**Background**

Owners of large gardens and grounds contractors have banks that ordinary robotic mowers slide off or scar. We sell garden machines through dealers and want a four-wheel-drive robotic lawn mower for this ground. It is a premium product: holding the bank matters more than price. We machine, weld and assemble in-house. Our regional suppliers cast, mould, extrude, press, cut and bend sheet, print prototypes, form wire, work rubber and foam, plate, paint and build electronics.

**Goals**

- Climb and mow banks of 60%, and travel at 30 m/min or more on the level.
- Change heading without scuffing the turf.
- Keep all four wheels driving over bumps of 10 mm.
- Cut at least 260 mm wide, and set its own cutting height from 30 to 60 mm.
- Run 2.5 hours on a charge, at an average draw of 104 W.
- Stay inside a boundary wire, and notice obstacles both before and on touching them.

**Constraints**

- 1,000 a year.
- At most 600 x 600 mm on the ground, 370 mm high and 21 kg.
- One person can carry it by any one side.
- Outdoors all season; protected to IPX5.
- Meets IEC 60335-2-107: a stop control on top, the blade still within 2 s, and a stop when the mower is lifted. The stop control survives a palm's blow of 150 N.
- Driving hard against a root must not push anything into the blade.
- Uses our existing charging station. Its two contacts press from below, 112 mm apart, 186 mm above the ground and 241 mm from the mower's centre. It gives 29.4 V and up to 8 A.

**Design reasoning**

**What the bank asks of each wheel**

1. *Drive.* At the limit of 21 kg (206 N), a 60% bank (31°) pulls back with 206 x 0.51 = 106 N. Rolling drag of a tenth of the normal load adds 18 N. That is 124 N, or 2.2 N m on each of four 144 mm wheels. With one wheel spinning, the other three need 2.98 N m. I choose 30 W planetary gearmotors of 3 N m rated, 5 peak. At 77 rpm they give 35 m/min.

2. *Steering.* Skid steering is simplest, but with axles 349 mm apart a quarter turn on the spot drags every tyre about 270 mm sideways. Steering two wheels needs an arc, which swings the body across the slope. So all four wheels steer, each about a vertical axis through its own contact patch. The mower then has no front and leaves in any direction without turning its body.

**Fitting a wide cut between four turning wheels**

3. *Plan.* The body is a 533 mm square with the steering axes 247 mm from its centre. A turning tyre sweeps about 73 mm, which leaves a free radius of 174 mm. One blade of 145 mm tip radius fits, inside a guard that reaches 160 mm. Two smaller discs side by side would leave a strip uncut between them and need a second motor and seal.

4. *Blade and guard.* The blade is a four-point star in hardened 420 stainless, turned at 2,800 rpm by a 130 W motor. At the tips' height the guard clears them by 7 mm. Four wheels at rated torque push it with 4 x 3 / 0.072 = 167 N. Sixteen ribs and a lip stiffen it; I estimate that it gives 2 mm, still to be tested. Running into a root at 35 m/min brings 3.1 J, which would bend the guard alone by about 9 mm, into the blade. How much the carrier and chassis take up has to be worked out, and the guard stiffened to suit.

5. *Lift.* The blade motor sits in a sealed 76.2 mm tube that slides through a wiper, on four guide rods. A Tr12x3 screw beside it moves the cut from 25 to 70 mm at 3 mm/s. Its lead angle of 5° is self-locking in a brass nut. The carrier weighs about 24 N; the drive is rated at 100 N.

**One leg that drives, steers and follows the ground**

6. *Motor in the wheel.* The leg is 21 mm thick with its cover, too thin for a 36 mm motor. The motor lies in an aluminium sleeve inside the rim. Two 6809 bearings on the sleeve carry the wheel, so the gearbox gives torque only.

7. *Steering drive.* If one wheel carried all 206 N, twisting its 75 mm wide tyre would take about 206 x 0.8 x 0.019 = 3.1 N m. A 1 N m worm gearmotor through 18 and 70 teeth gives 3.9, or 3.5 after losses, at 93°/s. The worm holds the angle without a brake. At 7 N m peak the teeth carry 200 N; on 8 mm of face that is 58 MPa in the zinc gear.

8. *Bearings and pivot.* Peak drive is 5 / 0.072 = 69 N at the ground. The 6805 bearings stand 30 mm apart, so the lower one takes 69 x 234.5 / 30 = 540 N. The 20 mm stainless pivot, bored 12.7, sees 69 x 198 = 13.7 N m at its lower bush, or 21 MPa.

9. *Levelling.* With rigid legs a bump lifts a wheel clear. Here each pivot slides in PTFE-lined bushes, 8 mm down and 6 mm up, on a spring of 2.3 N/mm compressed 14 mm (32 N). Two keys carry the steering torque. Their 0.1 mm of sliding clearance, at 8.8 mm radius, gives 0.65° of play.

**Stopping, lifting and being hit**

10. *Stop.* A 58 x 71 mm button on the hatch carries a magnet, read by two sensors through the console's floor, which has no hole there. Pressing it or opening the hatch shorts the windings of blade and wheels, then drops the motors' relay.

11. *Lifted.* Raised legs drop. Any two neighbouring legs down trip the stop, so lifting by one side does too.

12. *Carrying.* Each side has a grip in a pocket. One grip takes the whole mower: 181 N at 18.5 kg, reckoned as 190 N. Its channel section spans 158 mm and reaches 45 MPa, even if its ends are taken as free to turn.

13. *Obstacles.* A radar and a wire coil look out from each side. Switching strips line the rubber bumper. Combs of bars with 10.5 mm gaps screen the sides between the wheels. Wider gaps stay open beside each wheel, which needs them to turn.

**Power, leads and water**

14. Two packs of 25.9 V and 7 Ah suit the station's 29.4 V. Their 18650 cells hold 3.5 Ah each. Cells of 2.5 Ah cost less, but 259 Wh / 104 W = 2.49 h falls just short, with no reserve. Two stainless studs meet its contacts.

15. Each wheel's lead runs up through the pivot to a slip ring, so steering never twists it. The blade lead has a loop for 45 mm of lift. The cover's one harness has a turn and a half to spare, so the cover can stand beside the mower still plugged in.

16. A 4 mm cord seal, squeezed to 3 mm, closes cover and chassis. The console drains by a hose into a grip pocket; a membrane lets the body breathe.

**How the pieces are made**

A thermoformed cover would save tooling, but its pockets, seats and screw bosses would have to be trimmed and glued. At 1,000 a year of a premium product I accept moulds.

- Injection moulded: chassis, guards (PP-GF30); cover, console, hatch, leg covers (ASA, for sunlight); grips, battery doors, steering housings, rims, lift cap, carrier lid (PA6-GF30); guide collar (acetal); button (PC). Walls are mostly 2 to 3 mm, drafted. Bearing seats are bored after the nylon has taken up moisture.
- Die-cast: legs (A380), machined at their seats; steering gears (zinc), bored and broached.
- Turned: quills, pivots, pinions, guide rods, studs (stainless); motor sleeves, drive hubs, blade hub, carrier tube and base (6061-T6). The pinions are also hobbed.
- Laser cut and bent: blade, then hardened and ground; hinge bracket.
- Pressed and cured: EPDM bumper, natural rubber tyres. Foam inserts are pressed; flat seals are die-cut.
- Made to our drawings by suppliers: coiled stainless springs; FR4 boards, etched and reflowed.
- Bought: motors, bearings, seals, packs, sensors, screen and slip rings.

**Assembly and service**

1. Build steering modules, legs with wheels, blade carrier and console aside.
2. Bolt the modules into the chassis; push each leg up through its quill and fit the circlip.
3. Fit power board, collar, rods, carrier, lid and cap.
4. Fit studs, sensors, corner boards, packs and doors.
5. Fit blade hub, guard, blade, side guards and bumper.
6. Lay the seal, plug in and close the cover, screw on the grips.

The blade comes off with four screws. The packs come out from below, but only after blade and guard: I accept that for sealed bays.

**Check against the brief**

- 60% bank: torque met if four wheels share the pull evenly, 2.2 of 3 N m. With one wheel unloaded the others need 2.6 N m at 18.5 kg, and 2.98 at the 21 kg limit, which leaves no reserve. Where grip is scarce each wheel pulls by its load: with a corner uphill the lowest bears 71 of 156 N and needs 109 x 0.072 x 71 / 156 = 3.6 N m, over its rating. That calls for a stronger gearmotor, unless its heating is shown to allow it. Grip on wet grass is to be tested.
- 30 m/min: met, 34 with the tyre sunk 2 mm.
- No scuffing: to be tested; a tyre still twists on its patch.
- 10 mm bumps: on the level each leg moves only 2.5 mm. At full pull, bush friction (about 30 N) nearly equals the spring, and on banks legs reach their stops, where they can't follow a bump: missed there. Before the first sale, spring, travel and bush spacing have to be worked out anew, so that on a 60% bank with a side uphill each leg keeps 2.5 mm of travel both ways, and its spring and weight outdo the friction; the body may grow taller. The model below still has the old spring, travel and bush spacing. With a corner uphill no spring can do that: with the centre of mass 170 mm up, as I estimate, the top wheel bears 39 - 93 x 170 / 494 = 7 N, while leg and wheel alone press with (45 - 32) x 0.86 = 11 N. So that leg hangs on its stop: missed too, until the mower can keep a side uphill, which is to be tested.
- Cut: met, 290 mm wide for 260; 25 to 70 mm high on level ground for 30 to 60. On a bank the legs' travel tilts the cut, by up to 14 x 290 / 349 = 12 mm across the blade; the new springs and travel have to lessen that.
- 2.5 h: met; 2 x 25.9 x 7 / 104 = 3.49 h from new packs, less what the brakes named below will take.
- Wire and obstacles: to be tested.
- Size and mass: met as drawn, 533 x 533 x 333 mm of 600 x 600 x 370, and 18.5 kg of 21. The brakes and reworked legs have to fit into what is left.
- Carrying by one side: the bar is strong enough, at 45 MPa of the 110 or so that moist PA6-GF30 bears; its screwed joints are to be tested.
- IPX5, a season outdoors, blade stop in 2 s, lift stop, 150 N blow, root against the stiffened guard, reach to the blade past the wheels: to be tested.
- Charging station: positions met, with studs 112 mm apart and tips at 186 mm. The tyres sink about 2 mm under load, so contact is to be tested.
- Price at 1,000 a year: not costed.

One more shortfall and one danger stay open. On steep banks the mower must keep a corner uphill, or two unloaded legs read as a lift; once the legs are reworked, it has to keep a side uphill instead. Holding the bank without power is missed: shorted motors let it creep downhill, towards whoever is below. Before any mower runs on a bank, trials included, each traction motor needs a brake that a spring applies when the power fails. The model below has none yet: room for it in the leg, and for its leads in the leg's full plug and the slip ring, has to be worked out, and holding it off takes some current.

design.py (build123d, millimetres) builds the pieces and their assembly, and ends with product, the parts list, where each made piece names the folder of its shop programs. Its other words: bodies: what moves as one, the first standing still; joins: how the copies of a body hold; joints: a tree, each at 0 in the pose drawn; holds_by: the pair that keeps a setting, or hand, or load; stops: copies that meet at the end of a range; couples: gears, screws, belts and cables; rolls: how it runs on the floor; springs: their two ends; cables: drawn only; order: each copy with the way it comes from, and how far; show: about six seconds of the product at work; along: threaded on before the wire is fixed; slings: cloth or cord fast to two bodies; yearly: how many are made in a year; spec: the ratings, loads, sizes and flows of such a product; drives: what moves each axis; tools: tool points with their payload. Part 1 of 4:

FILE: design.py
"""Four-wheel-drive, four-wheel-steer robot lawn mower."""

import math
from functools import cache

from build123d import *


# Plan of the body: a square with bowed sides
HALF_WIDTH = 266.5
HEIGHT = 333
CORNER_CENTRE = 175
BOW_CENTRE = 5750
WALL = 3
PIN_DRAFT = 0.6
SHUT_OFF = 3  # lean of an edge along which a mould's halves shut on each other
CORNER_R, ROOT_R = 1.3, 0.7  # inside the mouldings: between walls, and at the roots of ribs

# Cover
COVER_HALF = 254
COVER_FOOT = 230
COVER_LEAN = 3.6
CROWN_Z = 324
CROWN_R = 5200
COVER_EDGE_R = 9

# Handles and their pockets, drawn on the +y side
POCKET_BACK = 165.5
POCKET_HALF = 77.5
POCKET_FLARE = 11
POCKET_R = 22
POCKET_FLOOR_R = 8
POCKET_DRAFT = 2
SILL_Z = 260
SILL_Y = 232.2
FRAME_W = 14
FRAME_FOOT = 249
FRAME_T = 3
FRAME_SUNK = 1.3
FRAME_PROUD = 0.7
SEAM = 0.3
GRIP_Y = (210, 229.5)
GRIP_Z = 307
GRIP_RIB_PITCH = 5.5
TOP_SCREWS = [(s * x, y) for x, y in ((45.5, 158.5), (86, 218.5)) for s in (-1, 1)]
SILL_SCREWS = [(s * 72.5, 243) for s in (-1, 1)]
HEAD_SUNK = 1.2
GATE_RELIEF = (10, 0.5)  # in the cover under the frame's foot, for the vestige of the frame's gate: width and depth
RAIN_PINS, RAIN_PIN_D = [(y, 311) for y in (-4.5, 4.5)], 3
SILL_POST_Z = SILL_Z - FRAME_T - WALL
SILL_WASHER, SILL_RECESS = (4.2, 9.5, 1), (10.4, 0.8)  # a rubber washer on each post, and its room between the ribs

# Console, hatch and stop button
RING_HALF, RING_R, RING_Z = 118, 58, 324
WELL_HALF, WELL_R = 100, 36
LEDGE_Z = 314
LEDGE_R = 1  # at the ledge's wall
CONSOLE_FLOOR = 303
SKIN = 2.5
RING_MID, RING_STEP, RING_CORNER = 109, 53, 95
RING_SCREWS = [
    *[(s * RING_MID, t * RING_STEP) for s in (-1, 1) for t in (-1, 1)],
    *[(t * RING_STEP, s * RING_MID) for s in (-1, 1) for t in (-1, 0, 1)],
    *[(s * RING_CORNER, t * RING_CORNER) for s in (-1, 1) for t in (-1, 1)],
    (-RING_MID, 0),
]
HATCH_HALF, HATCH_R = 98, 39
HATCH_Z, HATCH_CROWN_R, HATCH_FOOT = 329, 3000, 321
HATCH_OPEN = 100
HINGE_X, HINGE_Z, HINGE_Y = -93, 323, 56
HINGE_T, HINGE_BEND_R = 1.52, 1.6
HINGE_FOOT = (-89.6, -76)
HINGE_SCREWS = [(-83, s * 47) for s in (-1, 1)]
STRAP_Y, STRAP_W, STRAP_T = 75, 10, 1
STRAP_FOOT, STRAP_HEAD = (-33, 312), (-20, 317)  # (x, z) of its seats on console and hatch
DRAIN_Y, DRAIN_Z, DRAIN_BEND_R, HOSE_BORE, HOSE_D, DRAIN_HOLE_D = 85, 278.5, 14, 8, 11, 15
CATCHES = [(80, s * 62) for s in (-1, 1)]
CATCH_Z = 320
SCREEN_X, KEYPAD_X = 61, -54
SCREEN_GLASS, SCREEN_WINDOW, SCREEN_R = (62, 88, 1.5), (52, 78), 3
PLINTH_Z, GASKET_T = CONSOLE_FLOOR + 3, 1  # the screen stands clear of the wet floor
SWITCH_AT, SWITCH_D, SWITCH_DEPTH = (45, 78), 20, 22  # the main switch, M20 x 1.5
RADIO_AT, RADIO, RADIO_EAR = (15, -80), (58, 36, 12), 34  # under the console
BUTTON = (58, 71, 7)
BUTTON_FOOT, BUTTON_TRAVEL, BUTTON_WALL, BUTTON_CORNER_R = 320, 3.5, 2, 1
BUTTON_SEAT = BUTTON_FOOT - BUTTON_TRAVEL
BUTTON_POSTS = [(0, s * 22) for s in (-1, 1)]
BUTTON_MAGNET_Z, BUTTON_MAGNET_T = 307.5, 5
BUTTON_SPRING = dict(wire=0.9, outer=16, active_coils=3, free_length=22, fitted_length=HEIGHT - BUTTON_WALL - BUTTON_SEAT)

# Bumper
BUMPER_FOOT, BUMPER_SEAT, BUMPER_TOP = 203, 233, 236
PEG_HALF, PEG_PITCH = 256.3, 31
BUMPER_KNEE, BUMPER_IN = 215.5, (262.7, 262.5)  # its inside at foot and knee
STRIP_W, STRIP_T, STRIP_Z, STRIP_GAP = 8, 3.5, 207.5, 8  # four switching strips line it all round
STRIP_LEAD, STRIP_LEAD_D, STRIP_HOLE_D = (-40, 240.5), 2.5, 8  # where each one's lead enters the chassis

# Chassis
DECK_Z, DECK_HALF = 198, 229
DECK_TOP = DECK_Z + WALL
LAND_Z = 227
SKIRT_Z, SKIRT_FROM = 181, (112, 137)
TUB_R, TUB_Z = 160, 118
TUB_TOP = TUB_Z + WALL
PACK = (136, 42, 70)  # 14 cells 18650
PACK_Y, PACK_LEAD_X, PACK_HOLE_D = 91, 53, 25  # the hole passes an XT60 plug
ROOF_Z = TUB_Z + PACK[2]
PACK_PLUG, PACK_PLUG_Z = (16, 8.3, 24), ROOF_Z + 10
DOOR_SCREWS = [(s * 45, t * 33.5) for s in (-1, 1) for t in (-1, 1)]
DOOR, DOOR_RIB = (158, 82), 7
DOOR_SEAL, DOOR_WINDOW = (150, 56, 3), (110, 36)
CONTACTS = [(241, s * 56) for s in (-1, 1)]
RADAR_Y, RADAR_Z, RADAR_EAR = 222, 229, 27
COIL_Y, COIL_Z, COIL_EAR = 185, 209, 24
VENT = (-240, 25)
CLIP_X, CLIP_Y, CLIP_Z, CLIP_REACH = -50, 88, 226, 9

# Comb between the wheels: (y, z) of the bars' backs at head, knee and toe
COMB = [(222, DECK_Z), (197.5, 83), (177, 42)]
COMB_BARS, COMB_PITCH, COMB_BAR_W = 9, 18.5, 8
COMB_RIB = (14, 8, 1)  # depth behind each bar at head, knee and toe
COMB_SCREWS = [(s * gap * COMB_PITCH, 227) for gap in (0.5, 2.5, 3.5) for s in (-1, 1)]

# Corner: x points from the steering axis to the leg
STEER_R = 247
STEER_POSE = (0, -3, 11, -25)
STEER_RANGE = 150
DROP, RISE = 8, 6  # levelling travel
MODULE, GEAR_TEETH, PINION_TEETH = 1, 70, 18
GEAR_BACKLASH, PINION_BACKLASH = 0.12, 0.08
PINION_X = -MODULE * (GEAR_TEETH + PINION_TEETH) / 2
NOSE_Z, SHELF_Z = 194, 235
SHELF_TOP = SHELF_Z + WALL
SHELF_SCREWS = [(x, s * y) for x, y in ((30, 32), (-8, 46)) for s in (-1, 1)]
STEER_BEARING = (25, 37, 7)  # 6805
STEER_BEARING_Z = (201, 231)
SEAT_PRESS, LEAD_IN = 0.045, 0.5
QUILL_Z, QUILL_TOP, QUILL_TRACK_D, QUILL_LEAD_IN = 193, 268, 28, 1
BUSH = (20, 22, 10)  # a PTFE-lined bush in each end of the quill
KEY_W, KEY_LENGTH, KEY_R, KEY_Z = 6, 14, 7.6, 247.5  # two keys DIN 6885 A through the quill's wall tie gear and pivot to it
GEAR_Z, GEAR_FACE, GEAR_HUB_D, GEAR_HUB_Z = 241, 8, 32, (239.2, 255.6)
PINION_Z, PINION_FACE, PINION_HUB_D, PINION_H = 240, 10, 15, 25
PIVOT_D, PIVOT_STOCK, PIVOT_BORE = 20, 22.225, 12.7
PIVOT_TOP, PIVOT_SLOT_W, PIVOT_PLAY = 283, 6.35, 0.04
PIVOT_CLIP_Z = QUILL_TOP + DROP
ANGLE_MAGNET = (10, 3)  # in the pinion's top
DROP_FLAG, DROP_FLAG_Z, DROP_FLAG_SEAT = (18.4, 50, 2), 279.5, 19  # stretched into its groove
SLIP_RING, SLIP_RING_FLANGE = (12.5, 22), (15, 2)
LEG_PLUG, LEG_PLUG_X, LEG_PLUG_Z = (9.5, 36), 50.5, 104
GEARMOTOR_HOLES = [(s * 14, y) for y in (-12, 26) for s in (-1, 1)]

# Leg and wheel
WHEEL_R, TYRE_HALF, RIM_R, BEAD_R = 72, 37.5, 40, 48.5
LUGS = 16
LEG_W, LEG_R = 53, 16
LEG_IN, LEG_SEAM, LEG_OUT = 42, 51, 63
LEG_FOOT, LEG_KINK, LEG_TOP = 44, 125, 174
BEAM_Z, BEAM_NOSE = 150, -18
COLLAR_Z = LEG_TOP - 1.5
BEAM_MID = (BEAM_Z + COLLAR_Z) / 2
LEG_COVER_SCREWS = [(s * 16, z) for z in (107, 128) for s in (-1, 1)]
LEG_SPRING = dict(wire=1.8, outer=27, active_coils=2.5, free_length=34.5, fitted_length=QUILL_Z - COLLAR_Z)
WHEEL_BEARING = (45, 58, 7)  # 6809
WHEEL_BEARING_X = (-22, 19)
RIM_HALF = 34
SLEEVE_END, SLEEVE_FLOOR, SLEEVE_FLANGE = -28, -24, 32.5
SLEEVE_D, SLEEVE_BORE, SLEEVE_TRACK_D, SLEEVE_PILOT_D = 53, 36.5, 48, 39
SLEEVE_PCD, TRACTION_PCD, HUB_PCD = 46, 28, 68.5
HUB_D, HUB_T, HUB_BOSS_D, HUB_END, HUB_SET_X = 75.5, 4, 24, -48, -41

# Cutting unit
BLADE_R, CUT_Z, CUT_RANGE = 145, 50, (25, 70)
BLADE_T, BLADE_W, BLADE_STEP, BLADE_RAMP, BLADE_BEND_R, BLADE_FLAT = 1.9, 40, 8, 25, 4, 42
BLADE_EDGE = ((80, -BLADE_W / 2), (BLADE_R, 0))
BLADE_HEEL, BLADE_BEVEL, BEVEL_RUN_OUT = (138, 12), 25, 15
BLADE_PCD, BLADE_PILOT_D, BLADE_SHAFT_D, BLADE_SHOULDER_D = 40, 16, 10, 15
BLADE_HUB_Z = CUT_Z + BLADE_STEP + BLADE_T
BLADE_HUB = (50, 8, 26, 21)  # flange and boss, diameter and height
BASE_Z, BASE_D, BASE_T, BASE_LIP = CUT_Z + 33, 82, 11, 3
CAN_D, CAN_BORE, CAN_H, CAN_SEAT = 76.2, 69.85, 96, (71, 4)
CAN_Z = BASE_Z + BASE_T
LID_Z = CAN_Z + CAN_H
LID_TOP = LID_Z + WALL
BLADE_MOTOR_PCD, TIE_PCD, NUT_PCD, ROD_PCD = 38, 63.5, 23, 108
ROD_D, ROD_Z, CAP_Z, CAP_R = 9.525, 142, 222, 66
ROD_FLATS, ROD_SOCKETS, ROD_FLOAT = 8, (5, 3), 0.5  # each rod is keyed in the collar, piloted in the cap, and floats radially in the lid
LEAD_SCREW, LEAD_SCREW_X = (12, 3, 150), -50  # Tr12x3 and the height of its tip; it stands beside the blade motor
BLADE_LEAD_X, HOME_Y, HOME_Z = 26, -33, 237
PROBE_D, PROBE_LENGTH = 6, 12  # M6 x 1, which cuts its own thread
PROBE_PILOT_D, PROBE_BOSS_D = 5, 13
GUARD_R, GUARD_HEM, GUARD_LIP = 156, 4, 4  # the hem reaches so far below the blade, and its lip so far out
COLLAR_HALF, WIPER, WIPER_HOLE_D = 51, (CAN_D, 85.7, 4.8), 83

# Boards: size, screw holes and plugs about each board's middle
BOARD_T = 1.6
CORNER_BOARD, CORNER_BOARD_X, CORNER_BOARD_Z = (74, 84), -53, 266
CORNER_HOLES = [(x, s * y) for x, y in ((27, 35), (-15, 26)) for s in (-1, 1)]
CORNER_PLUGS = dict(bus=(-30, 0), wheel=(6, -35), steering=(6, 35), radar=(-31, -29), coil=(-31, 29), bumper=(-17, -37))
POWER_BOARD, POWER_BOARD_X, POWER_BOARD_Z = (82, 122), 97, 131
POWER_HOLES = [(s * 35, t * 55) for s in (-1, 1) for t in (-1, 1)]
POWER_PLUGS = dict(pack_1=(-18, 53), pack_2=(-18, -53), charge=(28, 43), blade=(-33, 0), lift=(-34, 30), home=(-35, -30), logic=(12, -54),
                   bus_1=(14, 53), bus_2=(33, 24), bus_3=(33, -20), bus_4=(33, -39))
HEAT_SINK, HEAT_SINK_X = (15.6, 26.4, 20), -12.5
LOGIC_BOARD, LOGIC_BOARD_Z = (64, 110), 295
LOGIC_HOLES = [(s * 27, t * 50) for s in (-1, 1) for t in (-1, 1)]
LOGIC_PLUGS = dict(harness=(8, -47), radio=(-26, -26), screen=(-26, 0), switch=(-26, 28), keys=(26, 0), rain=(26, 28))


def slope(degrees):
    return math.tan(math.radians(degrees))


def circle_of(pcd, count, start=45):
    """Points on a pitch circle."""
    return [(pcd / 2 * math.cos(a), pcd / 2 * math.sin(a)) for a in (math.radians(start + 360 * k / count) for k in range(count))]


def crown(x, y):
    """Height of the cover's top."""
    return CROWN_Z - CROWN_R + math.sqrt(CROWN_R**2 - x * x - y * y)


def bowed(half, x):
    """How far out a side of the plan lies at x."""
    return math.sqrt((BOW_CENTRE + half) ** 2 - x * x) - BOW_CENTRE


SIDES = [Rot(0, 0, 90 * k) for k in range(4)]
CORNERS = [Rot(0, 0, 45 + 90 * k) * Pos(STEER_R, 0, 0) for k in range(4)]
LEGS = [corner * Rot(0, 0, angle) for corner, angle in zip(CORNERS, STEER_POSE)]
AXLES = [leg * Pos(0, 0, WHEEL_R) * Rot(0, 90, 0) for leg in LEGS]
PINIONS = [corner * Pos(PINION_X, 0, 0) * Rot(0, 0, 180 / PINION_TEETH - angle * GEAR_TEETH / PINION_TEETH) for corner, angle in zip(CORNERS, STEER_POSE)]
BAYS = [Pos(0, s * PACK_Y, 0) for s in (1, -1)]
FLIP = Rot(180, 0, 0)
LOW = (Align.CENTER, Align.CENTER, Align.MIN)
HIGH = (Align.CENTER, Align.CENTER, Align.MAX)


# ---------------------------------------------------------------- shapes that several pieces share
def plan(half, z):
    """The bowed square, half wide at the middle of its sides."""
    way = Vector(CORNER_CENTRE, BOW_CENTRE + CORNER_CENTRE)
    radius = BOW_CENTRE + half - way.length
    end = Vector(CORNER_CENTRE, CORNER_CENTRE) + way.normalized() * radius
    tip = Vector(1, 1) * (CORNER_CENTRE + radius / math.sqrt(2))
    with BuildSketch(Plane.XY.offset(z)) as sketch:
        with BuildLine():
            for turn in range(0, 360, 90):
                ThreePointArc(*(p.rotate(Axis.Z, turn) for p in (Vector(end.Y, end.X), tip, end)))
                ThreePointArc(*(p.rotate(Axis.Z, turn) for p in (end, Vector(0, half), Vector(-end.X, end.Y))))
        make_face()
    return sketch.sketch


def band(section):
    """A section, drawn as (half, z) on the YZ plane, run all round the plan."""
    angle = math.degrees(math.atan2(CORNER_CENTRE, BOW_CENTRE + CORNER_CENTRE))
    bow_axis = Axis((0, -BOW_CENTRE, 0), (0, 0, 1))
    face = section.faces()[0].rotate(bow_axis, -angle)
    side = Solid.revolve(face, 2 * angle, bow_axis)
    corner = Solid.revolve(face, 90 - 2 * angle, Axis((CORNER_CENTRE, CORNER_CENTRE, 0), (0, 0, -1)))
    with BuildPart() as part:
        add([place * piece for place in SIDES for piece in (side, corner)])
    return part.part


def outline(points, plane=Plane.XY):
    """A polygon; a third number rounds that corner."""
    with BuildSketch(plane) as sketch:
        with BuildLine():
            Polyline(*(p[:2] for p in points), close=True)
        make_face()
        for p in points:
            if len(p) == 3:
                fillet(sketch.vertices().sort_by_distance((*p[:2], 0))[0], p[2])
    return sketch.sketch


def coved(points):
    """Points for an outline; a third number fills that corner with a bevel of so wide a leg, blended in at both ends."""
    result = []
    for before, p, after in zip(points[-1:] + points[:-1], points, points[1:] + points[:1]):
        corner = Vector(p[:2])
        ends = [corner + (Vector(q[:2]) - corner).normalized() * p[2] for q in (before, after)] if len(p) == 3 else []
        result += [(end.X, end.Y, 1.4 * p[2]) for end in ends] or [p]
    return result


def turned(points):
    """(r, z) points revolved about z."""
    with BuildPart() as part:
        revolve(outline(points, Plane.XZ), Axis.Z)
    return part.part


def drafted(sketch, z0, z1, angle):
    """A level sketch at z0, extruded to z1 and narrowing on the way by the angle."""
    pull = (0, 0, 1 if z1 > z0 else -1)
    with BuildPart() as part:
        extrude(sketch, abs(z1 - z0), dir=pull)
        if angle:
            draft([f for f in part.faces() if abs(f.normal_at().Z) < 0.5], Plane((0, 0, z0), z_dir=pull), angle)
    return part.part


def pad(w, d, r, z0, z1, angle=0.0, at=(0, 0)):
    """A block with round corners: w x d at z0, drafted toward z1."""
    with BuildSketch(Plane.XY.offset(z0)) as sketch:
        with Locations(at):
            RectangleRounded(w, d, r)
    return drafted(sketch.sketch, z0, z1, angle)


def square(half, r, z0, z1, angle):
    return pad(2 * half, 2 * half, r, z0, z1, angle)


def posts(points, d, z0, z1, angle=1.0):
    """Round bosses or cores: d across at z0, narrowing toward z1 by the draft."""
    post = turned([(0, z0), (d / 2, z0), (d / 2 - abs(z1 - z0) * slope(angle), z1), (0, z1)])
    return [Pos(*p) * post for p in points]


def rib(a, b, t, z0, z1, angle=0.7):
    """A rib from a to b: t thick at its root z0, drafted toward z1."""
    a, b = Vector(a), Vector(b)
    with BuildSketch(Plane((a + b) / 2 + Vector(0, 0, z0), x_dir=b - a, z_dir=(0, 0, 1))) as sketch:
        Rectangle((b - a).length, t)
    return drafted(sketch.sketch, z0, z1, angle)


def level(part, z):
    """The flat faces at one height."""
    return part.faces().filter_by(Plane.XY).filter_by_position(Axis.Z, z - 0.01, z + 0.01)


def edges_at(part, point, places=(Location(),)):
    """The edge whose middle is nearest the point, in each of the places; a fillet runs on from it along its chain."""
    middles = [(edge @ 0.5, edge) for edge in part.edges()]
    return [min(middles, key=lambda pair: (pair[0] - (place * Pos(*point)).position).length)[1] for place in places]


def eased(solid, z, r):
    """A solid with the edges of its face at z rounded."""
    with BuildPart() as part:
        add(solid)
        fillet(level(part, z).edges(), r)
    return part.part


def rooted(solid, z, r=ROOT_R):
    """A rib or boss with a radius round its root at z; a thin foot sinks into the wall there."""
    root = level(solid, z)[0]
    with BuildPart() as part:
        add(solid)
        extrude(Face(root.outer_wire().offset_2d(r + 0.1)), 0.2, dir=root.normal_at())
        fillet(level(part, z)[0].inner_wires()[0].edges(), r)
    return part.part


def dome(top, radius):
    """The ball that crowns a top."""
    return Solid.make_sphere(radius, Plane((0, 0, top - radius), x_dir=(0, 0, -1), z_dir=(1, 0, 0)))


def crown_edges(part):
    return part.faces().filter_by(GeomType.SPHERE)[0].edges()


@cache
def skin(side=0.0, top=0.0, edge=COVER_EDGE_R, foot=COVER_FOOT):
    """The cover's outer body, with its sides and its top moved out by so much."""
    with BuildPart() as part:
        add(drafted(plan(COVER_HALF + side + (COVER_FOOT - foot) * slope(COVER_LEAN), foot), foot, HEIGHT, COVER_LEAN))
        add(dome(CROWN_Z + top, CROWN_R + top), mode=Mode.INTERSECT)
        fillet(crown_edges(part), edge)
    return part.part


def pocket_plan(grow, z):
    grow += (z - CROWN_Z) * slope(POCKET_DRAFT)
    side = lambda y: POCKET_HALF + (y - GRIP_Y[0]) * slope(POCKET_FLARE) + grow / math.cos(math.radians(POCKET_FLARE))
    back, front, r = POCKET_BACK - grow, HALF_WIDTH + 20, POCKET_R + grow
    return outline([(-side(back), back, r), (side(back), back, r), (side(front), front), (-side(front), front)], Plane.XY.offset(z))


@cache
def pocket(grow, floor, radius):
    """A handle's pocket, open to the top and to the side."""
    with BuildPart() as part:
        add(drafted(pocket_plan(grow, floor), floor, HEIGHT + 5, -POCKET_DRAFT))
        if radius:
            fillet(part.edges().group_by(Axis.Z)[0].sort_by(Axis.Y)[:-1], radius)
    return part.part


@cache
def mouth(grow, back):
    """The pocket's mouth, where the handle's cheeks and sill line it."""
    with BuildPart() as part:
        add(pocket(grow, SILL_Z - min(grow, FRAME_T) - max(grow - FRAME_T - SEAM, 0), POCKET_FLOOR_R + grow))
        split(bisect_by=Plane((0, SILL_Y - back, SILL_Z), z_dir=(0, 1, slope(SHUT_OFF))), keep=Keep.TOP)
    return part.part


def gear_outline(teeth, backlash, z, less=0.0):
    """Involute teeth of 20 degrees, one of them on +x; less shrinks the outline all round, for draft."""
    pitch = MODULE * teeth / 2
    base, root, tip = pitch * math.cos(math.radians(20)), pitch - 1.25 * MODULE - less, pitch + MODULE - less
    involute = lambda r: math.tan(a := math.acos(base / r)) - a
    half = lambda r: (math.pi * MODULE / 2 - backlash - 2 * less / math.cos(math.radians(20))) / (2 * pitch) + involute(pitch) - involute(max(r, base))
    at = lambda r, a: (r * math.cos(a), r * math.sin(a))
    radii, step = (max(base, root), pitch, tip), 2 * math.pi / teeth
    with BuildSketch(Plane.XY.offset(z)) as sketch:
        with BuildLine():
            for a in (k * step for k in range(teeth)):
                for s in (-1, 1):
                    ThreePointArc(*(at(r, a + s * half(r)) for r in radii))
                    if base > root:
                        Line(at(root, a + s * half(base)), at(base, a + s * half(base)))
                ThreePointArc(at(tip, a - half(tip)), at(tip, a), at(tip, a + half(tip)))
                ThreePointArc(at(root, a + half(root)), at(root, a + step / 2), at(root, a + step - half(root)))
        make_face()
    return sketch.sketch


def slot(width, low, high, x0, x1):
    """A round-ended slot along z, drawn on the YZ plane and run from x0 to x1."""
    with BuildPart() as part:
        with BuildSketch(Plane.YZ.offset(x0)):
            with Locations((0, (low + high) / 2)):
                SlotOverall(high - low, width, rotation=90)
        extrude(amount=x1 - x0)
    return part.part


def cross_hole(d, start, way, length):
    """A plain hole from a point along a direction."""
    return Solid.make_cylinder(d / 2, length, Plane(start, z_dir=way))


# ---------------------------------------------------------------- cover, handles, bumper
@cache
def cover_room():
    """The hollow under the cover. Its corners are rounded behind each frame's seat, at the top of the pocket, and at both edges of the sill."""
    back = POCKET_BACK - SEAM - WALL
    corners = [(back - FRAME_W, crown(0, back) - WALL), (back, crown(0, back) - FRAME_T - WALL), (COVER_HALF - WALL, SILL_POST_Z), (SILL_Y - SEAM - WALL, SILL_Z)]
    with BuildPart() as step:
        add(pocket(FRAME_W + SEAM + WALL, 295, 0))
        add(skin(0.5 - WALL, -FRAME_T - WALL), mode=Mode.SUBTRACT)
    with BuildPart() as part:
        add(skin(-WALL, -WALL, COVER_EDGE_R - WALL, COVER_FOOT - 5))
        for lump in (step.part, pocket(SEAM + WALL, SILL_Z + 0.5 - WALL, POCKET_FLOOR_R + WALL), mouth(FRAME_T + SEAM + WALL, SEAM + WALL)):
            add([side * lump for side in SIDES], mode=Mode.SUBTRACT)
        for y, z in corners:
            fillet(edges_at(part, (0, y, z), SIDES), CORNER_R)
        add(eased(square(RING_HALF + 3.5, RING_R + 3.5, LEDGE_Z - WALL, HEIGHT, -1), LEDGE_Z - WALL, LEDGE_R + WALL), mode=Mode.SUBTRACT)
        fillet(edges_at(part, (0, RING_HALF + 3.5, CROWN_Z - WALL)), CORNER_R)
        add([side * post for side in SIDES for p in TOP_SCREWS for post in posts([p], 10.4, crown(*p) - 1, crown(*p) - 16)], mode=Mode.SUBTRACT)
        add(posts(RING_SCREWS, 6.4, LEDGE_Z - 1, LEDGE_Z - 10), mode=Mode.SUBTRACT)
        add([side * seat for side in SIDES for seat in posts(SILL_SCREWS, 13.5, SILL_POST_Z + 2.5, SILL_POST_Z)], mode=Mode.SUBTRACT)  # flat seats on the sill posts
    return part.part


SILL_CORNER = (0, COVER_HALF - FRAME_SUNK - (SILL_Z - FRAME_T - COVER_FOOT) * slope(COVER_LEAN), SILL_Z - FRAME_T)  # where the frame folds down over the cover


@cache
def make_cover():
    with BuildPart() as rebate:
        add(pocket(FRAME_W + SEAM, FRAME_FOOT - SEAM, FRAME_W + SEAM))
        add(rib((0, SILL_Y), (0, HALF_WIDTH), GATE_RELIEF[0] + 1, FRAME_FOOT, FRAME_FOOT - SEAM - GATE_RELIEF[1], 30))
        add(skin(-FRAME_SUNK, -FRAME_T, 7), mode=Mode.SUBTRACT)
    with BuildPart() as part:
        add(skin())
        for recess in (rebate.part, pocket(SEAM, SILL_Z + 0.5, POCKET_FLOOR_R), mouth(FRAME_T + SEAM, SEAM)):
            add([side * recess for side in SIDES], mode=Mode.SUBTRACT)
        fillet(edges_at(part, SILL_CORNER, SIDES), 2 * CORNER_R)
        add(eased(square(RING_HALF + 0.5, RING_R + 0.5, LEDGE_Z, HEIGHT, -1), LEDGE_Z, LEDGE_R), mode=Mode.SUBTRACT)
        add(cover_room(), mode=Mode.SUBTRACT)
        add(square(WELL_HALF + 3, WELL_R + 3, LEDGE_Z - 5, LEDGE_Z + 1, -1), mode=Mode.SUBTRACT)
        add([side * hole for side in SIDES for p in TOP_SCREWS for hole in posts([p], 5, crown(*p), crown(*p) - 13.5, 0)], mode=Mode.SUBTRACT)
        add([side * hole for side in SIDES for hole in posts(SILL_SCREWS, 5.5, SILL_Z, SILL_Z - 7, 0)], mode=Mode.SUBTRACT)
        add(posts(RING_SCREWS, 2, LEDGE_Z, LEDGE_Z - 8, 0), mode=Mode.SUBTRACT)
        add([cross_hole(RAIN_PIN_D + 0.2, (-POCKET_BACK - 2, y, z), (1, 0, 0), 8) for y, z in RAIN_PINS], mode=Mode.SUBTRACT)
        add(cross_hole(DRAIN_HOLE_D, (0, POCKET_BACK - 4, DRAIN_Z), (0, 1, 0), 8), mode=Mode.SUBTRACT)  # the console drains into this pocket
    return part.part


def grip_section(wall, bottom):
    """The grip bar's channel, or the room in it."""
    near, far, lean = GRIP_Y[0] + wall, GRIP_Y[1] - wall, (CROWN_Z - bottom) * slope(1) * (-1 if wall else 1)
    inset = (CROWN_Z - GRIP_Z) * slope(1)
    a, b = (near + inset, far - inset)
    return outline([(a - abs(lean), bottom), (b + abs(lean), bottom), (b, CROWN_Z), (a, CROWN_Z)], Plane.YZ)


def grip_span():
    """Bounds the grip bar: under the frame its ends lean in further than the pocket's walls, for the mould's halves to shut beside it."""
    return drafted(pocket_plan(-0.25, GRIP_Z), GRIP_Z, HEIGHT, -SHUT_OFF - 1)


@cache
def make_handle():
    outer, inner = skin(FRAME_PROUD, 0, COVER_EDGE_R + 0.5), skin(-FRAME_SUNK, -FRAME_T, 7)
    with BuildPart() as room:
        extrude(grip_section(SKIN, GRIP_Z - 1), POCKET_HALF - 3, both=True)
        add(inner, mode=Mode.INTERSECT)
        fillet(crown_edges(room), CORNER_R)
    with BuildPart() as part:
        add(pocket(FRAME_W, FRAME_FOOT, FRAME_W))
        add(inner, mode=Mode.SUBTRACT)
        add(mouth(FRAME_T, 0))
        fillet(edges_at(part, SILL_CORNER), CORNER_R)
        add(pocket(0, SILL_Z, POCKET_FLOOR_R), mode=Mode.SUBTRACT)
        with BuildPart(mode=Mode.PRIVATE) as bar:
            extrude(grip_section(0, GRIP_Z), POCKET_HALF + 10, both=True)
            add(grip_span(), mode=Mode.INTERSECT)
        add(bar.part)
        add(outer, mode=Mode.INTERSECT)
        add(room.part, mode=Mode.SUBTRACT)
        # Ribs across the bar stand a little below it, for grip
        add([rib((k * GRIP_RIB_PITCH, GRIP_Y[0] + 0.4), (k * GRIP_RIB_PITCH, GRIP_Y[1] - 0.4), 2.2, GRIP_Z + 10, GRIP_Z - 1.5, 0.8) for k in range(-12, 13)])
        for p, top, hole in [*((p, crown(*p), 4.5) for p in TOP_SCREWS), *((p, SILL_Z, 5) for p in SILL_SCREWS)]:
            add(posts([p], 8.8, top - HEAD_SUNK, top + 3, -2), mode=Mode.SUBTRACT)
            add(posts([p], hole, top, top - FRAME_T - 1, 0), mode=Mode.SUBTRACT)
    return part.part


def pegs():
    """Where the bumper's ledge is pegged to the chassis, on one side and one corner."""
    radius = BOW_CENTRE + PEG_HALF - math.hypot(CORNER_CENTRE, BOW_CENTRE + CORNER_CENTRE)
    along = [(k * PEG_PITCH, bowed(PEG_HALF, k * PEG_PITCH)) for k in range(-5, 6)]
    return along + [(CORNER_CENTRE + x, CORNER_CENTRE + y) for x, y in circle_of(2 * radius, 16, 11.25)[:4]]


@cache
def make_bumper():
    lip = COVER_HALF + 0.1
    with BuildPart() as part:
        add(band(outline([
            (lip, BUMPER_SEAT), (lip + 0.1, BUMPER_TOP), (lip + 4.5, BUMPER_TOP, 2), (lip + 6.5, BUMPER_SEAT - 1), (lip + 8, BUMPER_SEAT - 1.5, 1.5),
            (HALF_WIDTH - 0.3, BUMPER_KNEE, 30), (HALF_WIDTH, BUMPER_FOOT), (BUMPER_IN[0], BUMPER_FOOT),
            (BUMPER_IN[1], BUMPER_KNEE, 25), (lip + 3.6, BUMPER_SEAT - 4.5), (lip + 3.3, BUMPER_SEAT),
        ], Plane.YZ)))
        add([side * hole for side in SIDES for hole in posts(pegs(), 2, BUMPER_SEAT - 0.5, BUMPER_TOP + 1, 0)], mode=Mode.SUBTRACT)
    return part.part


# ---------------------------------------------------------------- console, hatch, stop button
def scoop(grow):
    """The finger scoop in front of the hatch."""
    with BuildPart() as part:
        for z, reach, w in ((RING_Z - 5 - grow, 107 + grow, 44), (RING_Z + 0.5 - grow, 116.5 - grow, 63)):
            with BuildSketch(Plane.XY.offset(z)):
                with Locations((reach - 20, 0)):
                    RectangleRounded(40, w + 2 * grow, 12)
        loft(ruled=True)
    return part.part


RADIO_SCREWS = [(RADIO_AT[0] + s * RADIO_EAR, RADIO_AT[1]) for s in (-1, 1)]


def plinth(wall):
    """The screen's plinth, or the room under it."""
    w, d, _ = SCREEN_GLASS
    return pad(w + 3 - 2 * wall, d + 3 - 2 * wall, 7 - wall, CONSOLE_FLOOR - wall, PLINTH_Z - wall, 2, (SCREEN_X, 0))


@cache
def make_console():
    under = CONSOLE_FLOOR - SKIN
    with BuildPart() as part:
        add(square(RING_HALF, RING_R, LEDGE_Z + 1, RING_Z, 1))
        fillet(part.edges().group_by(Axis.Z)[-1], 1.2)
        add(square(RING_HALF - 2, RING_R - 2, LEDGE_Z, RING_Z - SKIN, 1), mode=Mode.SUBTRACT)
        add(eased(square(WELL_HALF + SKIN, WELL_R + SKIN, RING_Z - 1, under, 1), under, CORNER_R + SKIN))
        fillet(level(part, RING_Z - SKIN).edges(), CORNER_R)
        add(scoop(SKIN))
        # Each boss presses the seal round its screw, and its tip stops on the cover
        add(posts(RING_SCREWS, 7.4, RING_Z - 1, LEDGE_Z + 1) + posts(RING_SCREWS, SEAL_HOLE_D, LEDGE_Z + 1, LEDGE_Z))
        add(eased(square(WELL_HALF, WELL_R, RING_Z, CONSOLE_FLOOR, 1), CONSOLE_FLOOR, CORNER_R), mode=Mode.SUBTRACT)
        add(scoop(0), mode=Mode.SUBTRACT)
        add([Pos(*p, RING_Z) * turned([(0, 0), (2.4, 0), (1.4, -1), (1.4, -11), (0, -11)]) for p in RING_SCREWS], mode=Mode.SUBTRACT)
        # Seats of the catch magnets, plinth of the screen, holes for the main switch and the keypad's tail, bosses of logic board and radio
        add([rooted(post, CONSOLE_FLOOR) for post in posts(CATCHES, 12.4, CONSOLE_FLOOR, CATCH_Z)])
        add(posts(CATCHES, 8.1, CATCH_Z, CATCH_Z - 2.2, 0) + posts(CATCHES, 7, CATCH_Z, CONSOLE_FLOOR), mode=Mode.SUBTRACT)
        add(rooted(plinth(0), CONSOLE_FLOOR, CORNER_R))
        add(eased(plinth(SKIN), PLINTH_Z - SKIN, CORNER_R), mode=Mode.SUBTRACT)
        add(pad(*SCREEN_WINDOW, SCREEN_R, PLINTH_Z - SKIN, PLINTH_Z, -2, (SCREEN_X, 0)), mode=Mode.SUBTRACT)
        add(posts([SWITCH_AT], SWITCH_D + 0.3, under, CONSOLE_FLOOR, 0), mode=Mode.SUBTRACT)
        add(pad(4, 14, 1.5, under - 1, CONSOLE_FLOOR + 1, -1, (KEYPAD_X, 0)), mode=Mode.SUBTRACT)
        bosses = LOGIC_HOLES + RADIO_SCREWS
        add(posts(bosses, 6.4, under, LOGIC_BOARD_Z) + posts(bosses, 6.4, CONSOLE_FLOOR, CONSOLE_FLOOR + 3))
        add(posts(bosses, 2.3, LOGIC_BOARD_Z, CONSOLE_FLOOR + 1, 0), mode=Mode.SUBTRACT)
        add(posts(HINGE_SCREWS, 3.4, under, CONSOLE_FLOOR, 0), mode=Mode.SUBTRACT)
        # Two ribs back the hatch against a blow on the button, and two more stiffen the floor
        for s in (-1, 1):
            add(rooted(rib((s * 24, -34), (s * 24, 34), 2, CONSOLE_FLOOR, BUTTON_SEAT - BUTTON_WALL - 0.3), CONSOLE_FLOOR))
            add(rooted(rib((4 - WELL_HALF, s * 59), (WELL_HALF - 4, s * 59), 2, under, under - 12), under))
        # Seats of the straps, and the drain with its spigot
        add(posts(strap_seats(STRAP_FOOT), 7.4, CONSOLE_FLOOR, STRAP_FOOT[1]) + posts([(0, DRAIN_Y)], HOSE_BORE + 0.6, under, DRAIN_Z + DRAIN_BEND_R, 0.6))
        add(posts(strap_seats(STRAP_FOOT), 2.4, STRAP_FOOT[1], CONSOLE_FLOOR - 0.5, PIN_DRAFT), mode=Mode.SUBTRACT)
        add(posts([(0, DRAIN_Y)], HOSE_BORE - 1.8, CONSOLE_FLOOR, DRAIN_Z + DRAIN_BEND_R, PIN_DRAFT), mode=Mode.SUBTRACT)
    return part.part


def strap_seats(seat):
    return [(seat[0], s * STRAP_Y) for s in (-1, 1)]


# The console's seal: half size and corner radius of its outline and its window
SEAL_OUTLINE, SEAL_WINDOW = (RING_HALF + 0.5 - LEDGE_R, RING_R + 0.5 - LEDGE_R), (WELL_HALF + 3.2, WELL_R + 3.2)
SEAL_T, SEAL_HOLE_D = 1.5, 4.6


def make_console_seal():
    with BuildPart() as part:
        with BuildSketch():
            for (half, r), mode in ((SEAL_OUTLINE, Mode.ADD), (SEAL_WINDOW, Mode.SUBTRACT)):
                RectangleRounded(2 * half, 2 * half, r, mode=mode)
            with Locations(*RING_SCREWS):
                Circle(SEAL_HOLE_D / 2, mode=Mode.SUBTRACT)
        extrude(amount=SEAL_T)
    return part.part


def make_screen_gasket():
    """Foam tape, adhesive on both faces: it seals the glass, and lets the plinth move under it."""
    with BuildPart() as part:
        with BuildSketch():
            RectangleRounded(*SCREEN_GLASS[:2], 2 * SCREEN_R)
            RectangleRounded(*SCREEN_WINDOW, SCREEN_R, mode=Mode.SUBTRACT)
        extrude(amount=GASKET_T)
    return part.part


@cache
def hatch_body(wall, foot):
    with BuildPart() as part:
        add(square(HATCH_HALF - wall, HATCH_R - wall, foot, HEIGHT, 1))
        add(dome(HATCH_Z - wall, HATCH_CROWN_R), mode=Mode.INTERSECT)
        fillet(crown_edges(part), 3 - wall)
    return part.part


@cache
def make_hatch():
    (w, d, r), under = BUTTON, BUTTON_SEAT - BUTTON_WALL
    with BuildPart() as part:
        add(hatch_body(0, HATCH_FOOT))
        add(hatch_body(SKIN, HATCH_FOOT - 1), mode=Mode.SUBTRACT)
        add(eased(pad(w + 4.6, d + 4.6, r + 2.3, under, HATCH_Z - 1.5, -1), under, BUTTON_CORNER_R + BUTTON_WALL))
        fillet(part.faces().filter_by(GeomType.SPHERE).sort_by(SortBy.AREA)[-2].inner_wires()[0].edges(), BUTTON_CORNER_R)
        add(eased(pad(w + 0.6, d + 0.6, r + 0.3, BUTTON_SEAT, HEIGHT, -1), BUTTON_SEAT, BUTTON_CORNER_R), mode=Mode.SUBTRACT)
        # Guides of the button, magnet bosses, seats of the straps and knuckles
        add(posts(BUTTON_POSTS, 6.5, BUTTON_SEAT, BUTTON_SEAT - BUTTON_WALL, 0) + posts([(0, 0)], 11.8, BUTTON_SEAT, BUTTON_SEAT - BUTTON_WALL, 0), mode=Mode.SUBTRACT)
        add(posts(CATCHES, 12, HATCH_Z - 3, CATCH_Z))
        add(posts(CATCHES, 8.1, CATCH_Z, CATCH_Z + 2.2, 0) + posts(CATCHES, 7, CATCH_Z, CATCH_Z + 4.5), mode=Mode.SUBTRACT)
        add(posts(strap_seats(STRAP_HEAD), 7.6, HATCH_Z - 3, STRAP_HEAD[1]))
        add([rib((x - 25, y), (x + 25, y), 1.6, HATCH_Z - 3, HATCH_FOOT + 0.5) for x, y in strap_seats(STRAP_HEAD)])
        add(posts(strap_seats(STRAP_HEAD), 2.4, STRAP_HEAD[1], STRAP_HEAD[1] + 9.2, PIN_DRAFT), mode=Mode.SUBTRACT)
        for s in (-1, 1):
            add(rib((HINGE_X, s * (HINGE_Y - 2.5)), (HINGE_X, s * (HINGE_Y + 1)), 4.8, HATCH_FOOT, HINGE_Z + 2.5, 1), mode=Mode.SUBTRACT)
            add(rib((HINGE_X, s * (HINGE_Y + 0.4)), (HINGE_X, s * (HINGE_Y + 7)), 5.6, HINGE_Z + 2.6, HINGE_Z - 2.6, 1))
            add(cross_hole(1.95, (HINGE_X, s * HINGE_Y, HINGE_Z), (0, s, 0), 30), mode=Mode.SUBTRACT)
    return part.part


# The eye and the ear of the hinge bracket as (x, z above the console floor)
HINGE_EYE = (HINGE_X, HINGE_Z - CONSOLE_FLOOR, 2.2)
HINGE_EAR = [(HINGE_FOOT[1], 12), *((HINGE_X + x, HINGE_EYE[1] + z) for x, z in ((8, 1.1), (0, 1.1), (0, -1.8), (2.7, -1.8))), (HINGE_FOOT[0], 15.5)]


def make_hinge_bracket():
    bend = HINGE_T + HINGE_BEND_R
    with BuildPart() as part:
        with BuildSketch(Plane.YZ.offset(HINGE_FOOT[0])):
            for less, mode in ((0, Mode.ADD), (HINGE_T, Mode.SUBTRACT)):
                with Locations((0, 20)):
                    RectangleRounded(2 * (HINGE_Y - less), 40 - 2 * less, bend - less, mode=mode)
            split(bisect_by=Plane.XZ.offset(-bend), keep=Keep.TOP)
        extrude(amount=HINGE_FOOT[1] - HINGE_FOOT[0])
        with BuildSketch(Plane.XZ.offset(-HINGE_Y), Plane.XZ.offset(HINGE_Y - HINGE_T)):
            add(outline([(HINGE_FOOT[0], bend), (HINGE_FOOT[1], bend), *HINGE_EAR]))
            with Locations(HINGE_EYE[:2]):
                Circle(HINGE_EYE[2])
                Circle(1.1, mode=Mode.SUBTRACT)
        extrude(amount=HINGE_T, dir=(0, -1, 0))
        add(posts(HINGE_SCREWS, CLINCH_HOLE, 0, HINGE_T, 0), mode=Mode.SUBTRACT)
    return part.part


CLINCH_HOLE = 4.2


@cache
def make_stop_button():
    w, d, r = BUTTON
    under = HEIGHT - BUTTON_WALL
    with BuildPart() as part:
        add(eased(pad(w, d, r, BUTTON_FOOT, HEIGHT, 1), BUTTON_FOOT, BUTTON_CORNER_R))
        fillet(part.edges().group_by(Axis.Z)[-1], 2.5)
        add(eased(pad(w - 2 * BUTTON_WALL, d - 2 * BUTTON_WALL, r - BUTTON_WALL, BUTTON_FOOT, under, 1), under, BUTTON_CORNER_R), mode=Mode.SUBTRACT)
        add([rooted(post, under) for post in posts(BUTTON_POSTS, 6.1, under, BUTTON_SEAT - BUTTON_WALL, 0.6) + posts([(0, 0)], 11.6, under, BUTTON_MAGNET_Z, 0.6)])
        add(posts(BUTTON_POSTS, 2.4, BUTTON_SEAT - BUTTON_WALL, under, PIN_DRAFT), mode=Mode.SUBTRACT)
        add(posts([(0, 0)], 8.1, BUTTON_MAGNET_Z, BUTTON_MAGNET_Z + BUTTON_MAGNET_T + 0.2, 0) + posts([(0, 0)], 7.4, BUTTON_MAGNET_Z, under, 0.8), mode=Mode.SUBTRACT)
    return part.part


def make_spring(size):
    return make_ring(size["outer"] - 2 * size["wire"], size["outer"], size["fitted_length"])


# ---------------------------------------------------------------- chassis and guards
GROOVE = (250, 255)
TUB_FLANGE = 263
COVE, ROOT_COVE = 0.9, 0.5  # in the double wall's corners, and at the roots of its lips
POWER_SCREWS = [(POWER_BOARD_X + x, y) for x, y in POWER_HOLES]
RODS = circle_of(ROD_PCD, 4)
CLIP_POSTS = [(CLIP_X, s * (CLIP_Y + CLIP_REACH)) for s in (1, -1)]


def bay(grow):
    w, d, _ = PACK
    return eased(pad(w + 4 + 2 * grow, d + 4 + 2 * grow, 4 + grow, TUB_Z + grow, ROOF_Z + grow, 1), ROOF_Z + grow, ROOT_R + grow)


def strip_notch():
    """The way of a switching strip's lead through the outer wall, open to the underside."""
    x = STRIP_LEAD[0]
    return pad(6.5, 9, 1.5, BUMPER_FOOT - SKIN - 0.5, STRIP_Z + 4, SHUT_OFF + 1, (x, bowed(GROOVE[1], x)))

@cache
def make_chassis():
    inner, outer = GROOVE
    post_top, under_land, under_flange = SILL_POST_Z, LAND_Z - WALL, BUMPER_FOOT - SKIN
    with BuildPart() as skirt:
        add(band(outline(coved([
            (TUB_FLANGE - 0.2, DECK_TOP), (TUB_FLANGE - 2, SKIRT_Z), (TUB_FLANGE - 4, SKIRT_Z), (TUB_FLANGE - 4.4, under_flange, ROOT_COVE), (TUB_FLANGE - 6, under_flange), (TUB_FLANGE - 6, DECK_TOP),
        ]), Plane.YZ)))
        notch = outline([(-SKIRT_FROM[0], DECK_TOP + 1), (SKIRT_FROM[0], DECK_TOP + 1), (SKIRT_FROM[1], SKIRT_Z - 1), (-SKIRT_FROM[1], SKIRT_Z - 1)], Plane.XZ)
        for side in SIDES[:2]:
            extrude(side * notch, 300, both=True, mode=Mode.SUBTRACT)
    with BuildPart() as part:
        # Double wall with the groove of the main seal
        add(band(outline(coved([
            (DECK_HALF, DECK_Z), (DECK_HALF, DECK_TOP), (231.6, DECK_TOP, COVE), (232, LAND_Z, COVE),
            (inner - 2.6, LAND_Z, ROOT_COVE), (inner - 2.4, LAND_Z + 7), (inner - 0.2, LAND_Z + 7), (inner, LAND_Z, ROOT_COVE), (outer, LAND_Z, ROOT_COVE),
            (outer + 0.1, BUMPER_SEAT), (outer + 2.5, BUMPER_SEAT), (outer + 3, BUMPER_FOOT, COVE), (TUB_FLANGE, BUMPER_FOOT), (TUB_FLANGE - 0.1, under_flange),
            (outer + 0.1, under_flange), (outer - 0.4, under_land, COVE), (235.2, under_land, COVE), (234.6, DECK_Z),
        ]), Plane.YZ)))
        add(skirt.part)
        extrude(plan(DECK_HALF + 0.5, DECK_Z), WALL)
        add([side * peg for side in SIDES for peg in posts(pegs(), 2.2, BUMPER_SEAT, BUMPER_SEAT + 1.8, 0)])
        # Round well with two battery bays, and ribs under the deck
        add(turned([(0, TUB_Z), (TUB_R - 3, TUB_Z, 7), (TUB_R, DECK_Z, CORNER_R), (TUB_R + WALL, DECK_Z), (TUB_R + WALL, DECK_Z + 1), (0, DECK_Z + 1)]))
        add([side * rooted(rib((s * 98, 120), (s * 98, 232), 2.4, DECK_Z, DECK_Z - 11), DECK_Z) for side in SIDES for s in (-1, 1)])
        add([corner * rooted(rib((TUB_R - STEER_R - 2, 0), (-26, 0), 2.4, DECK_Z, DECK_Z - 11), DECK_Z) for corner in CORNERS])
        add([side * rib((x, bowed(233.5, x)), (x, bowed(outer + 1.3, x)), 2.2, LAND_Z - 1, BUMPER_FOOT + 1) for side in SIDES for x in (-160, -110, 0, 110, 160)])
        add(turned([
            (0, TUB_TOP), (TUB_R - 3 - WALL, TUB_TOP, 4), (TUB_R - WALL, DECK_TOP, CORNER_R + WALL), (TUB_R + WALL, DECK_TOP), (TUB_R + WALL, DECK_TOP + 1), (0, DECK_TOP + 1),
        ]), mode=Mode.SUBTRACT)
        add([place * rooted(bay(WALL), TUB_TOP, CORNER_R) for place in BAYS])
        # Bosses
        add([side * post for side in SIDES for post in posts(SILL_SCREWS, 10, LAND_Z - 1, post_top, 0.55)])
        add([side * rib((x - 11, y), (x + 11, y), 2.8, LAND_Z - 1, post_top, 0.55) for side in SIDES for x, y in SILL_SCREWS])
        add([side * rib((-10, COLLAR_HALF + 1.5), (10, COLLAR_HALF + 1.5), 2.4, TUB_TOP, TUB_TOP + 3) for side in SIDES])
        add(posts(CONTACTS, 14.6, LAND_Z - 1, under_land - CONTACT_GUIDE) + posts(CLIP_POSTS, 7.6, ROOF_Z + WALL, CLIP_Z))
        add([corner * post for corner in CORNERS for post in posts(SHELF_SCREWS, 12.6, DECK_TOP, SHELF_Z) + posts([(0, 0)], 52, DECK_TOP, DECK_TOP + 6)])
        sensors = [([(s * ear, y) for s in (-1, 1)], z) for ear, y, z in ((RADAR_EAR, RADAR_Y, RADAR_Z), (COIL_EAR, COIL_Y, COIL_Z))]
        add([side * post for side in SIDES for points, z in sensors for post in posts(points, 7, DECK_TOP, z)])
        add([side * post for side in SIDES for post in posts(COMB_SCREWS, 7.4, DECK_TOP - 1, DECK_TOP + 10)])
        add([place * post for place in BAYS for post in posts(DOOR_SCREWS, 10.4, TUB_TOP, TUB_TOP + 10)])
        add(posts(POWER_SCREWS, 6.6, TUB_TOP, POWER_BOARD_Z))
        # Holes and cores
        add([place * cut for place in BAYS for cut in (bay(0), *posts(DOOR_SCREWS, 5, TUB_Z, TUB_Z + 10.5, 0), *posts([(PACK_LEAD_X, 0)], PACK_HOLE_D, ROOF_Z, ROOF_Z + WALL, 0))], mode=Mode.SUBTRACT)
        add([side * hole for side in SIDES for hole in (
            *posts(SILL_SCREWS, 5, post_top, post_top - 10.5, 0), *posts(SILL_SCREWS, SILL_RECESS[0], post_top, post_top - SILL_RECESS[1], 0), *posts(SILL_SCREWS, 4.6, under_land, post_top - 13),
            strip_notch(), *posts([STRIP_LEAD], STRIP_HOLE_D, LAND_Z, under_land, 0), *posts(COMB_SCREWS, 2.8, DECK_Z, DECK_TOP + 8, 0),
            *(hole for points, z in sensors for hole in posts(points, 2.3, z, z - 9, 0)), *posts(sensors[0][0], 3, DECK_Z, RADAR_Z - 11))], mode=Mode.SUBTRACT)
        seat = turned([(0, DECK_Z), (21.8, DECK_Z), (21.9, DECK_TOP + 2.5), (23.5, DECK_TOP + 2.5), (23.55, DECK_TOP + 6), (0, DECK_TOP + 6)])
        add([corner * hole for corner in CORNERS for hole in (seat, *posts(SHELF_SCREWS, 6, SHELF_Z, SHELF_Z - 11, 0), *posts(SHELF_SCREWS, 6.6, DECK_Z, SHELF_Z - 13.5))], mode=Mode.SUBTRACT)
        add(posts(POWER_SCREWS, 2.3, POWER_BOARD_Z, TUB_TOP + 1, 0), mode=Mode.SUBTRACT)
        add(posts(CLIP_POSTS, 2.3, CLIP_Z, CLIP_Z - 9, 0) + posts(CLIP_POSTS, 3.2, ROOF_Z, CLIP_Z - 11), mode=Mode.SUBTRACT)
        add(posts([(0, 0)], WIPER_HOLE_D, TUB_TOP, TUB_Z) + posts(RODS, 5.5, TUB_Z, TUB_TOP, 0) + posts([VENT], 6, LAND_Z, under_land, 0), mode=Mode.SUBTRACT)
        add(posts(CONTACTS, 7.1, LAND_Z, under_land, 0) + posts(CONTACTS, CONTACT[0] + 0.15, under_land, under_land - CONTACT_GUIDE, -0.55), mode=Mode.SUBTRACT)
    return part.part


def comb_section(x, y, z, w0, w1, depth):
    return outline([(x - w0 / 2, y), (x + w0 / 2, y), (x + w1 / 2, y + depth), (x - w1 / 2, y + depth)], Plane.XY.offset(z))


COMB_RAIL = (6, 11.5)  # heights above the toe


def comb_back(up):
    """(y, z) of the bars' backs, so far above the toe."""
    (knee_y, knee_z), (toe_y, toe_z) = COMB[1:]
    return toe_y + up * (knee_y - toe_y) / (knee_z - toe_z), toe_z + up


@cache
def make_side_guard():
    (head_y, head_z), (knee_y, knee_z) = COMB[:2]
    span = (COMB_BARS - 1) * COMB_PITCH + COMB_BAR_W
    with BuildPart() as bar:
        loft([comb_section(0, y, z, COMB_BAR_W, COMB_BAR_W - 1.2, WALL) for y, z in COMB], ruled=True)
        loft([comb_section(0, y, z, 3.2, 3.2 - deep * slope(6), -deep) for (y, z), deep in zip(COMB, COMB_RIB)], ruled=True)
    with BuildPart() as part:
        with GridLocations(COMB_PITCH, 0, COMB_BARS, 1):
            add(bar.part)
        # A rail ties the toes
        loft([comb_section(0, *comb_back(up), span + 2, span + 2 - 0.4 * deep, deep) for up, deep in ((0, WALL), (COMB_RAIL[0], WALL), (COMB_RAIL[1], 0.5))], ruled=True)
        loft([comb_section(0, y, z, span + w, span + w, 233 - y) for y, z, w in ((head_y, head_z, 2.2), (head_y - WALL * (head_y - knee_y) / (head_z - knee_z), head_z - WALL, 2))], ruled=True)
        add(posts(COMB_SCREWS, 4, head_z, head_z - WALL, 0), mode=Mode.SUBTRACT)
    return part.part


@cache
def make_battery_door():
    w, d = DOOR
    floor = TUB_Z - DOOR_SEAL[2] + 1
    ribs = [((4 - w / 2, y), (w / 2 - 4, y)) for y in (-22, 0, 22)] + [((x, 3 - d / 2), (x, d / 2 - 3)) for x in (-38, 38)]
    with BuildPart() as part:
        add(pad(w, d, 8, TUB_Z, floor - SKIN, 2))
        add(pad(w - 5, d - 5, 5.5, floor, TUB_Z + 1, -2), mode=Mode.SUBTRACT)
        add(posts(DOOR_SCREWS, 9, floor, TUB_Z))
        add([rib(a, b, 2, floor - 1, floor - SKIN - DOOR_RIB) for a, b in ribs])
        add(posts(DOOR_SCREWS, 4.5, TUB_Z, floor - SKIN, 0), mode=Mode.SUBTRACT)
    return part.part


def make_door_seal():
    """Its outer band seals the bay, and its inner band holds the pack up."""
    with BuildPart() as part:
        with BuildSketch():
            RectangleRounded(*DOOR_SEAL[:2], 5)
            RectangleRounded(*DOOR_WINDOW, 5, mode=Mode.SUBTRACT)
        extrude(amount=DOOR_SEAL[2])
    return part.part


# The neck stands proud of the chassis, so that the terminal is clamped on metal
CONTACT = (9.525, 38, 6.9, WALL + 0.15)  # body and neck, diameter and length
CONTACT_THREAD, CONTACT_GUIDE = (9, 12), 12  # tapped and drilled depth, and its length in the chassis
CONTACT_GROOVE = (7.3, 2, 2.5)  # for an O-ring 7 x 1.5: diameter, width, distance from the shoulder
CONTACT_HOLD_Z = -32  # a pin through this hole holds it against the screw


def make_charge_contact():
    (d, length, neck_d, neck), (groove, width, gap) = CONTACT, CONTACT_GROOVE
    with BuildPart() as part:
        add(turned([
            (0, -length), (d / 2 - 1.5, -length), (d / 2, 1.5 - length), (d / 2, -gap - width), (groove / 2, -gap - width), (groove / 2, -gap), (d / 2, -gap),
            (d / 2, 0), (neck_d / 2, 0), (neck_d / 2, neck), (0, neck),
        ]))
        add(tapped_hole(4, *CONTACT_THREAD, Location((0, 0, neck))), mode=Mode.SUBTRACT)
        add(cross_hole(3, (0, -d, CONTACT_HOLD_Z), (0, 1, 0), 2 * d), mode=Mode.SUBTRACT)
    return part.part


PITCH = {3: 0.5, 4: 0.7, 5: 0.8}


def tapped_hole(d, thread, depth, place):
    """A blind tapped hole down from a place, with the rest of its tap drill."""
    core = (d - PITCH[d]) / 2
    return place * turned([(0, 0), (d / 2, 0), (d / 2, -thread), (core, -thread), (core, -depth), (0, -depth - core * slope(31))])


# ---------------------------------------------------------------- steering module
CORNER_POSTS = [(CORNER_BOARD_X + x, y) for x, y in CORNER_HOLES]
STEER_MOTOR_SCREWS = [(PINION_X + x, y) for x, y in GEARMOTOR_HOLES]
STOP_R, STOP_HALF, LUG_HALF = (21, 25), 20, 8


def shelf_plan(grow, z):
    corners = [(42, 0), (42, 38), (-6, 58), (-76, 34)]
    with BuildSketch(Plane.XY.offset(z)) as sketch:
        add(outline([(x, -y, 9) for x, y in corners[:0:-1]] + [(x, y, 9) for x, y in corners[1:]]))
        if grow:
            offset(amount=grow, mode=Mode.REPLACE)
    return sketch.sketch


def sector(radii, half, z0, z1):
    """A lug on +x, drafted toward z1."""
    with BuildSketch(Plane.XY.offset(z0)) as sketch:
        Circle(radii[1])
        Circle(radii[0], mode=Mode.SUBTRACT)
        reach = 2 * radii[1]
        Polygon((0, 0), (reach, -reach * slope(half)), (reach, reach * slope(half)), align=None, mode=Mode.INTERSECT)
    return drafted(sketch.sketch, z0, z1, 1.5)


def seat_wall(bearing, mouth, floor, stock):
    """A bearing's seat from its lead-in to its shoulder; as moulded, it has stock and draft."""
    r, inward = bearing[1] / 2 - SEAT_PRESS, math.copysign(1, floor - mouth)
    return [(r + 0.5, mouth), (r - stock, mouth + inward * (0.5 + stock)), (r - stock * (1 + abs(floor - mouth) / 20), floor)]
